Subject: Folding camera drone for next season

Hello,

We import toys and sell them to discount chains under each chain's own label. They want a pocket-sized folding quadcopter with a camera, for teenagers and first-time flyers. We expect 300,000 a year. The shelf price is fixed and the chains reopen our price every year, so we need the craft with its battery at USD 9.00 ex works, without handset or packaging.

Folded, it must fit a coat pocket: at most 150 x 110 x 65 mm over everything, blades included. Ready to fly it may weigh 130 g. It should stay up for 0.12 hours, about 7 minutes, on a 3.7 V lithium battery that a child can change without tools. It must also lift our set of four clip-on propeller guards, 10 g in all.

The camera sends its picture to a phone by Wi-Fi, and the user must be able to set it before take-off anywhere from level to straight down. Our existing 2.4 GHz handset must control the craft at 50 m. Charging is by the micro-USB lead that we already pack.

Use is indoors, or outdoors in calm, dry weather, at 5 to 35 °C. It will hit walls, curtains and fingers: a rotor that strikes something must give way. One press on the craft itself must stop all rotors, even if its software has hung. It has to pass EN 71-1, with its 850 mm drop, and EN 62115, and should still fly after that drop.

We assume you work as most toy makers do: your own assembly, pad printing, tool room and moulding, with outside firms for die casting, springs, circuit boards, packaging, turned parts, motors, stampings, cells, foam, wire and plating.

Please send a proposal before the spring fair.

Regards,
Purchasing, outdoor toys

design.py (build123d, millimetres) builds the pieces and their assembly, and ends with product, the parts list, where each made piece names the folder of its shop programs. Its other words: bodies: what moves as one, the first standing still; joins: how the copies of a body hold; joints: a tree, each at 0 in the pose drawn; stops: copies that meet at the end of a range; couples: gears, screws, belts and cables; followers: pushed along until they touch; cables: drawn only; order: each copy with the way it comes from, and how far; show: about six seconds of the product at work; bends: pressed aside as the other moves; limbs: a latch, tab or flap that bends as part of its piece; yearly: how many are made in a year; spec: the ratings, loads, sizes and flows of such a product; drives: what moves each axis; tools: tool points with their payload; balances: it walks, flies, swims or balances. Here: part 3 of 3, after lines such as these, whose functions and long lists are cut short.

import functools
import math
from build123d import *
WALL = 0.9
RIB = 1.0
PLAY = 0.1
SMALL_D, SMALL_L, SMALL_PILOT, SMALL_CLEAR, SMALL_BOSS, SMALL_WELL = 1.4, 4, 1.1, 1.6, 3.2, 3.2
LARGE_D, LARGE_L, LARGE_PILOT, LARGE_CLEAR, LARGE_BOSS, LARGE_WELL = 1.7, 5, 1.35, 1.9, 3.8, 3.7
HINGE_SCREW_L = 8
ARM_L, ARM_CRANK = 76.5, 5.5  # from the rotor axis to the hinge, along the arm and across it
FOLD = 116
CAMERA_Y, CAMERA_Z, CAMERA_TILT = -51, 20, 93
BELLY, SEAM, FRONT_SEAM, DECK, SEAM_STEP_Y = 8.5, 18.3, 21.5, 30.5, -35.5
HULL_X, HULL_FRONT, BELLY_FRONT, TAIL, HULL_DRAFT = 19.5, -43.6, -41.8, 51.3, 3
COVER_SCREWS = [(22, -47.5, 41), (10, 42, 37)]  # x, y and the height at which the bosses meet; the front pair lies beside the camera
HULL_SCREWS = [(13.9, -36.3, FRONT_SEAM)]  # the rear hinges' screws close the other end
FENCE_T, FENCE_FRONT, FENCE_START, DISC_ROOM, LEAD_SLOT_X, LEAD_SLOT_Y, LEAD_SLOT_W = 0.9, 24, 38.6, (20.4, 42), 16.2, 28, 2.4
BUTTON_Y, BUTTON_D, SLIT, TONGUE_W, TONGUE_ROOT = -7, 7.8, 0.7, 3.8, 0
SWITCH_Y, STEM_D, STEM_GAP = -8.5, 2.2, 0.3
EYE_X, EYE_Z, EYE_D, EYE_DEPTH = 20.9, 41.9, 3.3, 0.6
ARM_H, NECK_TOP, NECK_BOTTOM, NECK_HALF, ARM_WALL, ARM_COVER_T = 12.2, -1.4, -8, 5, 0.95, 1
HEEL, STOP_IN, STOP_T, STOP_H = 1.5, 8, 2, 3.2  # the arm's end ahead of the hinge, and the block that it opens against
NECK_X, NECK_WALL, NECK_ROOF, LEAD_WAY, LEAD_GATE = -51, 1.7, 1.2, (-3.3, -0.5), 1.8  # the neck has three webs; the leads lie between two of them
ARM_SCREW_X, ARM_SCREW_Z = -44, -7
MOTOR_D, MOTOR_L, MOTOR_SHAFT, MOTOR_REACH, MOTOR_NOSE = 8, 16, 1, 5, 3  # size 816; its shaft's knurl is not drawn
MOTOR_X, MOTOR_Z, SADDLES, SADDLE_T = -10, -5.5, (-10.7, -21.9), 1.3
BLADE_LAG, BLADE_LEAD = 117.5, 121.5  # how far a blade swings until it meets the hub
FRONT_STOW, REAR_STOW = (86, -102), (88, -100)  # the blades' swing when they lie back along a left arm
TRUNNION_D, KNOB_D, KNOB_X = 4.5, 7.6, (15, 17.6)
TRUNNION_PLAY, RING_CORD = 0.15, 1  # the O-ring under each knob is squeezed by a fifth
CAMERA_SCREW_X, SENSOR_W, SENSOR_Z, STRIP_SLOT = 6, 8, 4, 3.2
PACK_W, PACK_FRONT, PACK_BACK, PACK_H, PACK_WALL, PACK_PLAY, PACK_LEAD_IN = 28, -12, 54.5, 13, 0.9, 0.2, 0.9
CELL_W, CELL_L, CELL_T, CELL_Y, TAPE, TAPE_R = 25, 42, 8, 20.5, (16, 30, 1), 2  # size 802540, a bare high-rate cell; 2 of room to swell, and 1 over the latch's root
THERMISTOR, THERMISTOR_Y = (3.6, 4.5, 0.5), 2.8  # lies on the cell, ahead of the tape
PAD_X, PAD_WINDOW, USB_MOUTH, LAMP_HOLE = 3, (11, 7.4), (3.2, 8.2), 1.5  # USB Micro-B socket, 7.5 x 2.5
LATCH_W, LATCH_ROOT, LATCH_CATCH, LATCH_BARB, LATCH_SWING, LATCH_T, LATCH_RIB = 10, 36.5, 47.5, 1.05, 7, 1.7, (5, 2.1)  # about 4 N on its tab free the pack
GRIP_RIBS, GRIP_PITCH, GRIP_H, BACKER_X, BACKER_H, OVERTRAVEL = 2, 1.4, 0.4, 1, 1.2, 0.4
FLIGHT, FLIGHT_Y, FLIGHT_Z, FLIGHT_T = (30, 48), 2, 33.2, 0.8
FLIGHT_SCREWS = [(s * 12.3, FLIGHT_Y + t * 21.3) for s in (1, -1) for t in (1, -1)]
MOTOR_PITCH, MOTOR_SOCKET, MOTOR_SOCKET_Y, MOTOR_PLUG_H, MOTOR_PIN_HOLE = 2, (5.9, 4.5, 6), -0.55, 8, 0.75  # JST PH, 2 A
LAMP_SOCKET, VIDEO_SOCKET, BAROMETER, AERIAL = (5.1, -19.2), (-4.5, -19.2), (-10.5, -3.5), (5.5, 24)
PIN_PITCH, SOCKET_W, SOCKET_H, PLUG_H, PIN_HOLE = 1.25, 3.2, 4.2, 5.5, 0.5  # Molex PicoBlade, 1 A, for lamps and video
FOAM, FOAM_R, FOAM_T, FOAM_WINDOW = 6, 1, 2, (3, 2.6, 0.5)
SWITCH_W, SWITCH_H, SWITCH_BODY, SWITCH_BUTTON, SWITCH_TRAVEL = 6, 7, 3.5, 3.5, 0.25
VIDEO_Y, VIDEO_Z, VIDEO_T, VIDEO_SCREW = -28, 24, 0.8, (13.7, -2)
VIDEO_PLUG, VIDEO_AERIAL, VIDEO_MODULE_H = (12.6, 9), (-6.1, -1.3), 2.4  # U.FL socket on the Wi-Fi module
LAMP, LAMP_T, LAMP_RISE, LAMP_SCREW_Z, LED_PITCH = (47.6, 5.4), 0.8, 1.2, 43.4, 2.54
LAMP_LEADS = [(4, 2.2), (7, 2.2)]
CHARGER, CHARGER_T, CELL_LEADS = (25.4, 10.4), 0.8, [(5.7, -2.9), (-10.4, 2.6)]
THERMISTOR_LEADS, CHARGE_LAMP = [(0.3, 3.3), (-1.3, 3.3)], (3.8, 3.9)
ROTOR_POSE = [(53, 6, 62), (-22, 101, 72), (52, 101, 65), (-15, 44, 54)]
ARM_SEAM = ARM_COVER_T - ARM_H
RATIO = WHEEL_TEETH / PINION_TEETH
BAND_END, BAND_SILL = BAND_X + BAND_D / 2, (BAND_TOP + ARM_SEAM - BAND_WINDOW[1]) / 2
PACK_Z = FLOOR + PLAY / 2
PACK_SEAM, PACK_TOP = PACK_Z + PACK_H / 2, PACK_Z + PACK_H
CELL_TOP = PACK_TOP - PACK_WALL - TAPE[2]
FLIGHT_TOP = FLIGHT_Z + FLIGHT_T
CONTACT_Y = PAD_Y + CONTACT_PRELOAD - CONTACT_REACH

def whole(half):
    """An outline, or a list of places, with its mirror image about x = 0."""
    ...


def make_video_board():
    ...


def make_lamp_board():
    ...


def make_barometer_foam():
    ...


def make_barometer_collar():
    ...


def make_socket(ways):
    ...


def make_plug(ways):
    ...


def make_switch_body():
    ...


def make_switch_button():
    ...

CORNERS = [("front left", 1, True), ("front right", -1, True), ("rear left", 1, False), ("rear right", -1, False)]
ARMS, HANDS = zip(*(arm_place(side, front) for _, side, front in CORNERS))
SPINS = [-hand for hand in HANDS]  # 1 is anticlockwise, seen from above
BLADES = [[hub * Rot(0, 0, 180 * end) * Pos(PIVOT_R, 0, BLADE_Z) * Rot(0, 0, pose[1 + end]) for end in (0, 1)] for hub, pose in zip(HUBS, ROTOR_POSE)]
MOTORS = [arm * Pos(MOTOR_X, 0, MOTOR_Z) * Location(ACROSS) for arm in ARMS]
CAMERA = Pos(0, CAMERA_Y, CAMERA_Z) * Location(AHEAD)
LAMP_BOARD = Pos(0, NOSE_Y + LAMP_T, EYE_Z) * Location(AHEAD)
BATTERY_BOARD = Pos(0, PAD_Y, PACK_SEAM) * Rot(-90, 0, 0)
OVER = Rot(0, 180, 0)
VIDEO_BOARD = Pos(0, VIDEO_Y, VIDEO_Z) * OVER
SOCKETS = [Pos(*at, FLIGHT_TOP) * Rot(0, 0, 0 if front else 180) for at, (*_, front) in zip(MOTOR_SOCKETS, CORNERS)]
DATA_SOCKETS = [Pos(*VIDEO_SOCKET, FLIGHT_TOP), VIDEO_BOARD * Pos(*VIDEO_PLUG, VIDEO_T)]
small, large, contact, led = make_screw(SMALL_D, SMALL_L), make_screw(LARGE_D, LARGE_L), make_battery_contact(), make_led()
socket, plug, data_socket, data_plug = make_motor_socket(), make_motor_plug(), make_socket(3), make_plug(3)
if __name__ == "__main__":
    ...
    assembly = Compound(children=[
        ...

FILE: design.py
        *[Pos(side * PAD_X, CONTACT_Y, FLIGHT_Z) * contact for side in (1, -1)],  # Battery contact
        Pos(*BAROMETER, FLIGHT_TOP) * make_barometer_collar(),  # Barometer collar-1
        Pos(*BAROMETER, FLIGHT_TOP + FOAM_T) * make_barometer_foam(),  # Barometer foam-1
        Pos(0, SWITCH_Y, FLIGHT_TOP) * make_switch_body(),  # Switch body-1
        Pos(0, SWITCH_Y, FLIGHT_TOP) * make_switch_button(),  # Switch button-1
        *[place * socket for place in SOCKETS],  # Motor socket
        *[place * plug for place in SOCKETS],  # Motor plug
        Pos(*LAMP_SOCKET, FLIGHT_TOP) * make_socket(2),  # Two pin socket-1
        Pos(*LAMP_SOCKET, FLIGHT_TOP) * make_plug(2),  # Two pin plug-1
        *[place * data_socket for place in DATA_SOCKETS],  # Three pin socket
        *[place * data_plug for place in DATA_SOCKETS],  # Three pin plug
        VIDEO_BOARD * make_video_board(),  # Video board-1

        LAMP_BOARD * make_lamp_board(),  # Lamp board-1
        *[LAMP_BOARD * Pos(side * EYE_X, 0, LAMP_T) * led for side in (1, -1)],  # Nose lamp
        LAMP_BOARD * Pos(0, LAMP_SCREW_Z - EYE_Z) * OVER * small,  # Lamp board screw-1
        *[Pos(*at, FLIGHT_TOP) * small for at in FLIGHT_SCREWS],  # Flight board screw
        *[VIDEO_BOARD * Pos(*at, VIDEO_T) * small for at in whole([VIDEO_SCREW])],  # Video board screw
        *[Pos(x, y, z - WALL) * OVER * large for x, y, z in whole(HULL_SCREWS)],  # Hull screw
        *[Pos(x, y, z - WALL) * OVER * large for x, y, z in whole(COVER_SCREWS)],  # Cover screw
    ])


# ---------------------------------------------------------------- product
BLUE, BLACK, YELLOW = "#68c2e8 plastic", "#222228 plastic", "#ecec12 plastic"


def made(folder, material="ABS", finish=BLUE, **more):
    return {"folder": folder, "material": material, "finish": finish, **more}


def bought(name, material, finish, grams):
    return {"bought": name, "material": material, "finish": finish, "grams": grams}


SMALL_SCREW, LARGE_SCREW = {"bought": f"TAPPING {SMALL_D}x{SMALL_L}"}, {"bought": f"TAPPING {LARGE_D}x{LARGE_L}"}
MOTOR, SWITCH = "coreless motor 8 x 16, shaft 1, knurled, 3.7 V, 65000 rpm", "tactile switch 6 x 6 x 7, surface mount, 1.6 N"
PIECES = {
    "Middle frame": made("middle_frame"), "Lower shell": made("lower_shell"), "Top cover": made("top_cover"),
    "Status lens": made("status_lens", "PC", "#22389a plastic"), "Nose bar": made("nose_bar", "PC", "#45aecd plastic"),
    "Arm shell A": made("arm_shell_a"), "Arm shell B": made("arm_shell_b"),
    "Front left arm cover": made("front_left_arm_cover"), "Front right arm cover": made("front_right_arm_cover"),
    "Rear left arm cover": made("rear_left_arm_cover"), "Rear right arm cover": made("rear_right_arm_cover"),
    "Hinge disc": made("hinge_disc", "acetal (POM)", BLACK, flexible=True),
    "Pinion": made("pinion", "PA6", "white plastic"), "Crown wheel": made("crown_wheel", "acetal (POM)", "white plastic"),
    "Rotor shaft": made("rotor_shaft", "stainless steel 304", "stainless steel"),
    "Lower hub": made("lower_hub", "acetal (POM)", BLACK), "Hub plate": made("hub_plate", finish=BLACK),
    "Clockwise blade": made("clockwise_blade", "PP", YELLOW), "Anticlockwise blade": made("anticlockwise_blade", "PP", YELLOW),
    "Camera front": made("camera_front"), "Camera back": made("camera_back"), "Camera pivot": made("camera_pivot"), "Camera bezel": made("camera_bezel", finish="#d4d6dc paint"),
    "Battery tray": made("battery_tray"), "Battery lid": made("battery_lid"),
    "Battery contact": made("battery_contact", "phosphor bronze", "gold", flexible=True),
    "Cell tape": made("cell_tape", "foam", "white foam"), "Motor pad": made("motor_pad", "foam", "black foam"),
    "Barometer collar": made("barometer_collar", "foam", "black foam"), "Barometer foam": made("barometer_foam", "foam", "black foam"),
    "Flight board": made("flight_board", "FR4", "green"), "Video board": made("video_board", "FR4", "green"),
    "Lamp board": made("lamp_board", "FR4", "green"), "Battery board": made("battery_board", "FR4", "green"),
    "Motor can": bought(MOTOR, "steel, nickel plated", "nickel", 3.8), "Motor shaft": bought(MOTOR, "stainless steel", "steel", 0.15),
    "Bush": bought("sintered bronze bush 1.5 x 4 x 2", "sintered bronze", "bronze", 0.15),
    "Camera module": bought("camera module 8 x 8, 2 megapixel, with lens and 24-way flexible strip", "plastic and glass", "black plastic", 0.6),
    "Cell": bought("lithium polymer pouch cell 802540, 3.7 V, 700 mAh, 25C, with tabs and leads", "cell in aluminium foil", "aluminium", 15),
    "Friction ring": {"bought": f"ORING {TRUNNION_D}x{RING_CORD}"},
    "Nose lamp": {"bought": "LED 3", "finish": "clear"},
    "Switch body": bought(SWITCH, "pa6", "black plastic", 0.25), "Switch button": bought(SWITCH, "pom", "grey plastic", 0.06),
    "Thermistor": bought("NTC thermistor 10k, thin film, with leads", "polyimide film", "#c98a2b plastic", 0.03),
    "Motor socket": bought("JST B2B-PH-K-S socket, 2 pins, 2 A", "pa6", "white plastic", 0.15),
    "Motor plug": bought("JST PHR-2 plug, 2 pins, 2 A", "pa6", "white plastic", 0.12),
    "Two pin socket": bought("Molex PicoBlade 53047-0210 socket, 2 pins", "pa6", "white plastic", 0.06),
    "Two pin plug": bought("Molex PicoBlade 51021-0200 plug, 2 pins", "pa6", "white plastic", 0.04),
    "Three pin socket": bought("Molex PicoBlade 53047-0310 socket, 3 pins", "pa6", "white plastic", 0.08),
    "Three pin plug": bought("Molex PicoBlade 51021-0300 plug, 3 pins", "pa6", "white plastic", 0.05),
    **{name: SMALL_SCREW for name in ("Arm screw", "Hub screw", "Camera screw", "Flight board screw", "Video board screw", "Lamp board screw")},
    **{name: LARGE_SCREW for name in ("Hull screw", "Cover screw")}, "Hinge screw": {"bought": f"TAPPING {LARGE_D}x{HINGE_SCREW_L}"},
}
UP, DOWN, FORE, AFT = [0, 0, 1], [0, 0, -1], [0, -1, 0], [0, 1, 0]


def at(place, *point):
    return [round(v, 3) for v in (place * Pos(*point)).position]


def way(place, *direction):
    return [round(v, 5) for v in (place * Pos(*direction)).position - place.position]


def copies(name, *numbers):
    return [f"{name}-{n}" for n in numbers]


def put(names, side=None, travel=20, **more):
    return {"put": [names] if isinstance(names, str) else names, **({"from": side, "travel": travel} if side else {}), **more}


def group(name, *steps):
    return {"group": name, "steps": list(steps)}


def blade_settings(k, swings=(0, 0)):
    """Joint values that set one rotor's blades at these angles from straight."""
    return {f"{CORNERS[k][0]} blade {end + 1}": swings[end] - ROTOR_POSE[k][1 + end] for end in (0, 1)}


def stowed(k):
    """Joint values that set a hub across its arm and lay both blades back along it."""
    name, side, front = CORNERS[k]
    across = math.degrees(math.atan2(*way(ARMS[k], 0, side, 0)[1::-1]))
    return {f"{name} rotor": round((across - ROTOR_POSE[k][0]) * SPINS[k] % 360), **blade_settings(k, [side * swing for swing in (FRONT_STOW if front else REAR_STOW)])}


def lead(colour, *points, d=0.8):
    return {"d": d, "finish": f"{colour} plastic", "through": [[body, list(point)] for body, point in points]}


def motor_lead(k, wire, colour):
    """From the motor's back, along the arm, out beside the knuckle and, with a loop for the 13 that folding takes up, to its plug."""
    (name, side, front), apart = CORNERS[k], wire - 0.5
    z, pin = -4.8 + apart, at(SOCKETS[k], apart * MOTOR_PITCH, MOTOR_SOCKET_Y, MOTOR_PLUG_H)
    x = side * pin[0]
    in_arm = [(MOTOR_X - MOTOR_L + 0.4, 3 * apart, MOTOR_Z), (-30, 2 * apart - 0.5, MOTOR_Z), (-37, -2, z), (ARM_SCREW_X, -3, z), (NECK_X - 2, -1.9, z), (-70, -1.7, z), (HEEL - ARM_L, -1.7, z), (-ARM_L, -1.7, z)]
    if front:
        in_body = [(14.6, -31.9, 40 + apart), (11.5, -33.5, 40 + apart), (8, -35.8, 40 + apart), (4.3, -34.3, 40 + apart), (4.5, -29.5, 40.5 + apart), (9.5, -24.5, 42 + apart), (x, -19, 45), (x, -16, 44.3)]
    else:  # outside the fence, with the loop over the hinge, and in through the slot
        in_body = [(16 - 0.4 * apart, 42.6 + apart, 17), (15.9, 43.5 + apart, 20), (16.5, 44.2, 22.8 + apart), (19, 45, 24.3 + apart), (22, 43.2, 24.3 + apart), (21.8, 40.2, 24.3 + apart), (18.5, 39.4, 24.8 + apart),
                   (16.8, 36.5, 25 + apart), (16.8, 31.5, 25 + apart), (15.8, LEAD_SLOT_Y + 0.3, 26.3 + apart), (13.6 - apart, LEAD_SLOT_Y, DECK - 0.5), (x, LEAD_SLOT_Y, 35), (x, 26.5, 41), (x, 22.5, 44.5), (x, 19.2, 44.2)]
    return lead(colour, *((f"{name} arm", at(ARMS[k], a, HANDS[k] * b, c)) for a, b, c in in_arm), *(("body", (side * a, b, c)) for a, b, c in in_body), ("body", pin))


bodies, joints, joins, stops, couples, drives, cables, arm_groups = {"body": []}, [], [], [], [], [], [], []
for k, (name, side, front) in enumerate(CORNERS):
    n, arm, hand, spin = k + 1, ARMS[k], HANDS[k], SPINS[k]
    shell, cover = f"Arm shell {'A' if hand > 0 else 'B'}-{k // 2 + 1}", f"{name.capitalize()} arm cover-1"
    screws, bushes = copies("Arm screw", 3 * n - 2, 3 * n - 1, 3 * n), copies("Bush", 2 * n - 1, 2 * n)
    blades = copies("Anticlockwise blade" if spin > 0 else "Clockwise blade", k // 2 * 2 + 1, k // 2 * 2 + 2)
    can, motor_shaft, pinion, wheel, shaft, hub, plate, hub_screw, disc, pad = (f"{piece}-{n}" for piece in (
        "Motor can", "Motor shaft", "Pinion", "Crown wheel", "Rotor shaft", "Lower hub", "Hub plate", "Hub screw", "Hinge disc", "Motor pad"))
    bodies |= {f"{name} arm": [shell, cover, can, pad, *screws, *bushes], f"{name} armature": [motor_shaft, pinion], f"{name} hub": [shaft, wheel, hub, plate, hub_screw],
               f"{name} first blade": blades[:1], f"{name} second blade": blades[1:]}
    joins += [[bushes[0], shell, "press"], [bushes[1], shell, "press"], [pad, cover, "glue"], [pinion, motor_shaft, "press"], [wheel, shaft, "press"], [hub, shaft, "press"]]
    # A front leg swings through the open rear arm's place, so the rear arm folds first.
    first = {**stowed(k + 2), f"{CORNERS[k + 2][0]} fold": FOLD} if front else {}
    joints += [
        {"name": f"{name} fold", "type": "hinge", "on": "body", "moves": f"{name} arm", "at": at(arm, -ARM_L, hand * ARM_CRANK, NECK_TOP + NECK_BOTTOM / 2), "axis": [0, 0, hand],
         "range": [0, FOLD], "holds_by": [disc, shell], "after": {**stowed(k), **first}},
        {"name": f"{name} rotor", "type": "hinge", "on": f"{name} arm", "moves": f"{name} hub", "at": at(arm, 0, 0, 0), "axis": [0, 0, spin]},
        {"name": f"{name} motor", "type": "hinge", "on": f"{name} arm", "moves": f"{name} armature", "at": at(MOTORS[k], 0, 0, 0), "axis": way(arm, -spin, 0, 0)}]
    for end, body in enumerate(("first blade", "second blade")):
        joint, other = f"{name} blade {end + 1}", f"{name} blade {2 - end}"
        ends = sorted(spin * swing - ROTOR_POSE[k][1 + end] for swing in (-BLADE_LAG, BLADE_LEAD))
        joints.append({"name": joint, "type": "hinge", "on": f"{name} hub", "moves": f"{name} {body}", "at": at(BLADES[k][end], 0, 0, 0), "axis": UP,
                       "range": ends, "holds_by": "load", "after": {other: blade_settings(k)[other]}})  # spin flings it out
        stops += [{"joint": joint, "at": angle, "between": [blades[end], hub]} for angle in ends]
    stops += [{"joint": f"{name} fold", "at": angle, "between": [shell, "Middle frame-1" if front else "Lower shell-1"]} for angle in (0, FOLD)]
    couples.append({"follows": f"{name} motor", "drive": f"{name} rotor", "ratio": RATIO, "between": [pinion, wheel]})
    # 0.53 mN m per ampere and 0.53 ohm at the motor, through 9:48 at 85%: 1.4 A rated, 1.8 A at full throttle. A rotor hovers at 6400 rpm on 2.9 mN m and 2.65 V;
    # at full throttle it lifts 39 g, for which 3.2 V are enough.
    drives.append({"joint": f"{name} rotor", "by": [can, motor_shaft], "rated": 0.003, "peak": 0.004, "speed": 46800, "brake": False})
    # The pinion lies over the crown wheel, so an anticlockwise rotor takes a motor that turns clockwise, seen on its shaft: the one with red and blue leads.
    cables += [motor_lead(k, wire, colour) for wire, colour in enumerate(("red", "blue") if spin > 0 else ("white", "black"))]
    arm_groups.append(group(
        f"{name} arm", put(shell), put(bushes[0], DOWN, 8), put(bushes[1], UP, 5),
        group(f"{name} motor", put([can, motor_shaft]), put(pinion, way(arm, 1, 0, 0), 6)), put(f"@{name} motor", DOWN, 12),
        group(f"{name} shaft", put(shaft), put(wheel, UP, 17)), put(f"@{name} shaft", DOWN, 18),
        put(hub, UP, 6),  # against an anvil under the shaft's head
        group(f"{name} cover", put(cover), put(pad, UP, 5)),  # hooked in by its toe and swung up
        put(f"@{name} cover", turn={"at": at(arm, BAND_END, 0, ARM_SEAM), "axis": way(arm, 0, -1, 0), "angle": 12}, path=[way(arm, -1.2, 0, -0.5), [0, 0, -10]]),
        put(screws, DOWN, 10), put(blades, UP, 10), put(plate, UP, 5), put(hub_screw, UP, 7)))

bodies |= {"camera": ["Camera back-1", "Camera front-1", "Camera bezel-1", "Camera module-1", *copies("Camera screw", 1, 2), *copies("Camera pivot", 1, 2), *copies("Friction ring", 1, 2)],
           "battery": ["Battery tray-1", "Battery lid-1", "Cell-1", "Cell tape-1", "Thermistor-1", "Battery board-1"], "plunger": ["Switch button-1"]}
joints += [
    {"name": "camera tilt", "type": "hinge", "on": "body", "moves": "camera", "at": [0, CAMERA_Y, CAMERA_Z], "axis": [1, 0, 0], "range": [0, CAMERA_TILT], "holds_by": ["Friction ring-1", "Middle frame-1"]},
    {"name": "battery slide", "type": "slide", "on": "body", "moves": "battery", "at": [0, PACK_BACK, PACK_SEAM], "axis": AFT, "range": [-OVERTRAVEL, PACK_BACK - PACK_FRONT],
     "comes_out": True, "after": {"battery latch": LATCH_SWING}, "holds_by": ["Battery tray-1", "Lower shell-1"]},
    {"name": "power switch", "type": "slide", "on": "body", "moves": "plunger", "at": [0, SWITCH_Y, FLIGHT_TOP + SWITCH_H], "axis": DOWN, "range": [0, SWITCH_TRAVEL]}]
stops += [{"joint": "camera tilt", "at": 0, "between": ["Camera front-1", "Middle frame-1"]}, {"joint": "camera tilt", "at": CAMERA_TILT, "between": ["Camera front-1", "Lower shell-1"]},
          {"joint": "battery slide", "at": -OVERTRAVEL, "between": ["Battery tray-1", "Lower shell-1"]}]
sockets, plugs = ([*copies(f"Motor {half}", 1, 2, 3, 4), f"Two pin {half}-1", *copies(f"Three pin {half}", 1, 2)] for half in ("socket", "plug"))
contacts, lamps = copies("Battery contact", 1, 2), copies("Nose lamp", 1, 2)
joins += [["Status lens-1", "Top cover-1", "glue"], ["Battery lid-1", "Battery tray-1", "snap"], ["Thermistor-1", "Cell-1", "glue"],
          ["Cell tape-1", "Battery lid-1", "glue"], ["Cell-1", "Cell tape-1", "glue"], ["Camera bezel-1", "Camera front-1", "glue"], ["Camera module-1", "Camera front-1", "glue"],
          ["Camera pivot-1", "Camera back-1", "glue"], ["Camera pivot-2", "Camera back-1", "glue"],
          ["Barometer collar-1", "Flight board-1", "glue"], ["Barometer foam-1", "Barometer collar-1", "glue"], [sockets[-1], "Video board-1", "solder"],
          *([part, "Flight board-1", "solder"] for part in (*sockets[:-1], *contacts, "Switch body-1")), *([lamp, "Lamp board-1", "solder"] for lamp in lamps),
          *([plug, socket, "press"] for plug, socket in zip(plugs, sockets))]  # a plug is held by its friction lock, and pulls out again

# Supply rails
#   VBAT   cell, 3.0 to 4.2 V, 5 A in hover and 7.5 A peak: cell leads, 10 A fuse, protection switch and pads of the battery board, two contacts, flight board
#   VSW    VBAT behind the power latch, 0.6 A: regulator of the flight board; video board by the three-wire lead
#   +3V0   flight board, 40 mA: processor, inertial sensor, barometer, radio
#   +3V9, +3V3   video board, 0.4 A: a step-up stage, which works down to 2 V, and the Wi-Fi module's regulator behind it
#   +2V8, +1V2   video board, from +3V3: the camera, by its flexible strip
#   VBUS   5 V, 0.3 A from the pack's USB socket: charger, with its lamp and its thermistor on the cell
# Loads and inputs
#   four motors, 1.4 A in hover and 1.8 A at full throttle: low-side transistors Q1 to Q4 with flyback diodes, 2 A sockets J1 to J4, two leads through each arm
#   a blocked motor would draw 7 A: the processor reads a 20 milliohm shunt under each transistor, and is to hold the mean to 1.8 A and stop a blocked rotor within 0.2 s,
#   which is still to be proved; a cut-out for each motor that works without the processor is still to be added
#   nose lamps, 2 x 10 mA: transistor Q5, socket J5, two leads to the lamp board
#   power button: switch SW1 latches VSW. It is also the stop: each press resets the processor through C21, whatever its program does,
#   so that the gates' pull-downs cut all four motors and the latch lets go
#   The rotors have no brakes or encoders.
plug_top = FLIGHT_TOP + PLUG_H
for colour, apart, lamp_pad, (u, v) in zip(("red", "black"), (-0.5, 0.5), LAMP_LEADS, CELL_LEADS):
    x = LAMP_SOCKET[0] + apart * PIN_PITCH
    cables.append(lead(colour, *(("body", p) for p in (at(LAMP_BOARD, *lamp_pad, 0), (3.5 + 2 * apart, -53.5, 44.3), (1.5 + apart, -49, 44), (2 + apart, -38, 43.5), (x, -25, 44.5), (x, -20.3, 43), (x, LAMP_SOCKET[1], plug_top)))))
    cables.append(lead(colour, *(("battery", p) for p in ((-8 * apart, CELL_Y - CELL_L / 2, PACK_SEAM), (-10 * apart, -6, PACK_SEAM - v / 2), (u, -8.6, PACK_SEAM - v), at(BATTERY_BOARD, u, v, CHARGER_T))), d=1.4))
for side, (u, v) in zip((1, -1), THERMISTOR_LEADS):
    z, y = CELL_TOP + THERMISTOR[2] / 2, THERMISTOR_Y - THERMISTOR[1] / 2
    cables.append(lead("#c98a2b", *(("battery", p) for p in ((0.6 * side, y, z), (0.6 * side, y - 2.5, z), (u, -6, PACK_SEAM), (u, -8.6, PACK_SEAM - v), at(BATTERY_BOARD, u, v, CHARGER_T))), d=0.3))
# The video lead runs pin to pin (1 VSW, 2 ground, 3 serial data), with half a twist over the video board, which hangs face down.
for colour, apart in (("red", -1), ("black", 0), ("yellow", 1)):
    (x, *_), (x1, *video_pin) = (at(place, apart * PIN_PITCH, 0, PLUG_H) for place in DATA_SOCKETS)
    cables.append(lead(colour, *(("body", p) for p in ((x, VIDEO_SOCKET[1], plug_top), (x + 0.8, -20.4, 42.6), (apart - 1.3, -24.6, 42), (apart, -25.6, 36), (apart, -25.3, 29), (apart - 2, apart - 22, 26),
                                                       (-7, -17, 26.5 + 1.2 * apart), (-10.5 - apart, -14.4, 24.5 + apart), (x1, -13.7, 17.3), (x1, -16.2, 14.5), (x1, -18.4, 15.6), (x1, *video_pin)))))
cables += [
    lead("#c98a2b", *(("camera", at(CAMERA, 0, y, z)) for y, z in ((0, SENSOR_Z), (-0.5, 2.7), (-3.5, 1.5), (-4.5, -1), (-2, -2.5))),
         *(("body", (0, y, z)) for y, z in ((-47.5, 21), (HULL_FRONT - 1, 22.3), (-39, 22.3))), d=0.3),  # the camera's flat strip, with a slack fold in the barrel
    lead("grey", *(("body", p) for p in ((*AERIAL, FLIGHT_TOP), (AERIAL[0], 25, 36.5), (5, 30, 38), (3, 43, 38), (-6.5, 45.5, 38))), d=0.6),  # the radio's aerial, a quarter wave, open at its end
    lead("grey", *(("body", p) for p in (at(VIDEO_BOARD, *VIDEO_AERIAL, VIDEO_T + VIDEO_MODULE_H), (7, -29, 18.5), (13, -27, 16.5), (16, -21, 16), (16.2, -6, 16))), d=0.8)]  # the Wi-Fi aerial, likewise

pivot_steps = [step for n, side in ((1, 1), (2, -1)) for step in (
    group(f"pivot {n}", put(f"Camera pivot-{n}"), put(f"Friction ring-{n}", [-side, 0, 0], 8)), put(f"@pivot {n}", [side, 0, 0], 9))]
straight = {joint: value for k in range(4) for joint, value in blade_settings(k).items()}
rotors = [f"{name} rotor" for name, *_ in CORNERS]
parked = {joint: value + 1800 * (joint in rotors) for k in range(4) for joint, value in stowed(k).items()}
product = {
    "name": "Folding toy camera quadcopter",
    "yearly": 300000,
    "pieces": PIECES,
    "bodies": bodies,
    "joins": joins,
    "joints": joints,
    "stops": stops,
    "couples": couples,
    "bends": [[contact, "Battery board-1"] for contact in contacts],  # each knuckle also lifts its disc's two bridges by 0.45 as the arm folds
    "drives": drives,
    "balances": True,
    "tools": [{"on": "Middle frame-1", "at": [0, 0, DECK], "payload_kg": 0.01}],  # four clip-on guards
    "limbs": [
        {"name": "battery latch", "of": "Battery tray-1", "box": [[-LATCH_W / 2 - RIB / 2, LATCH_ROOT, BELLY - 1], [LATCH_W / 2 + RIB / 2, PACK_BACK + 1, PACK_Z + LATCH_T + 0.2]],
         "at": [0, LATCH_ROOT, PACK_Z + LATCH_T / 2], "axis": [1, 0, 0], "range": [0, LATCH_SWING]},
        {"name": "power button", "of": "Top cover-1", "box": [[-(BUTTON_D + PLAY) / 2, BUTTON_Y - (BUTTON_D + PLAY) / 2, FLIGHT_TOP + SWITCH_H - 1], [(BUTTON_D + PLAY) / 2, TONGUE_ROOT, 51]],
         "at": [0, TONGUE_ROOT, 48.8], "axis": [1, 0, 0], "range": [0, math.floor(math.degrees((STEM_GAP + SWITCH_TRAVEL) / (TONGUE_ROOT - SWITCH_Y + STEM_D / 2)))]}],
    "followers": [{"joint": "power switch", "between": ["Switch button-1", "Top cover-1"], "toward": -1}],
    "cables": cables,
    # Leads are soldered on beforehand and laid in with their pieces
    "order": [
        put("Middle frame-1"),
        group("flight board", put("Flight board-1"), put(sockets[:-1], UP, 5), put(["Switch body-1", "Switch button-1"], UP, 5),
              put("Barometer collar-1", UP, 5), put("Barometer foam-1", UP, 5)),
        put("@flight board", UP, 35), put(copies("Flight board screw", 1, 2, 3, 4), UP, 12), put(contacts, DOWN, 22),  # soldered where the frame holds them
        group("video board", put("Video board-1"), put(sockets[-1], DOWN, 5)), put("@video board", DOWN, 15), put(copies("Video board screw", 1, 2), DOWN, 12), put(plugs[-1], DOWN, 8),
        group("camera", put("Camera front-1"), put("Camera module-1", AFT, 13), put("Camera back-1", AFT, 8), put(copies("Camera screw", 1, 2), AFT, 12), put("Camera bezel-1", FORE, 4)),
        put("@camera", DOWN, 25), *pivot_steps,  # its strip is latched into the video board now, while the hull is open
        group("belly", put("Lower shell-1"), arm_groups[2], put("@rear left arm", UP, 30), arm_groups[3], put("@rear right arm", UP, 30), put(copies("Hinge disc", 3, 4), UP, 8)),
        put("@belly", DOWN, 35), put(copies("Hull screw", 1, 2) + copies("Hinge screw", 3, 4), DOWN, 25),
        arm_groups[0], put("@front left arm", UP, 50), arm_groups[1], put("@front right arm", UP, 50), put(copies("Hinge disc", 1, 2), UP, 8), put(copies("Hinge screw", 1, 2), UP, 12),
        group("nose", put("Nose bar-1"), group("lamps", put("Lamp board-1"), put(lamps, FORE, 6)), put("@lamps", AFT, 8), put("Lamp board screw-1", AFT, 8)),
        put("@nose", UP, 15), put(plugs[:-1], UP, 10),
        group("cover", put("Top cover-1"), put("Status lens-1", DOWN, 22)), put("@cover", UP, 25), put(copies("Cover screw", 1, 2, 3, 4), DOWN, 45),
        group("battery", put("Battery lid-1"), put("Cell tape-1", DOWN, 14), group("cell", put("Cell-1"), put("Thermistor-1", UP, 3)), put("@cell", DOWN, 14),
              put("Battery board-1", DOWN, 14), put("Battery tray-1", DOWN, 10)),
        put("@battery", AFT, 70)],
    "show": [
        {"light": True, "seconds": 0.3},
        {"move": {**straight, **{rotor: 360 for rotor in rotors}}, "seconds": 1},
        {"move": {**{rotor: 1620 for rotor in rotors}, "camera tilt": 90}, "seconds": 2, "steady": True},
        {"move": {**{rotor: parked[rotor] for rotor in rotors}, "camera tilt": 0}, "seconds": 1},
        {"move": parked, "seconds": 0.6},
        {"move": {"rear left fold": FOLD, "rear right fold": FOLD}, "seconds": 0.8},
        {"move": {"front left fold": FOLD, "front right fold": FOLD}, "seconds": 0.8}],
    "spec": {"grams": 100, "volts": 3.7, "watts": 15, "run_hours": 0.12},
}
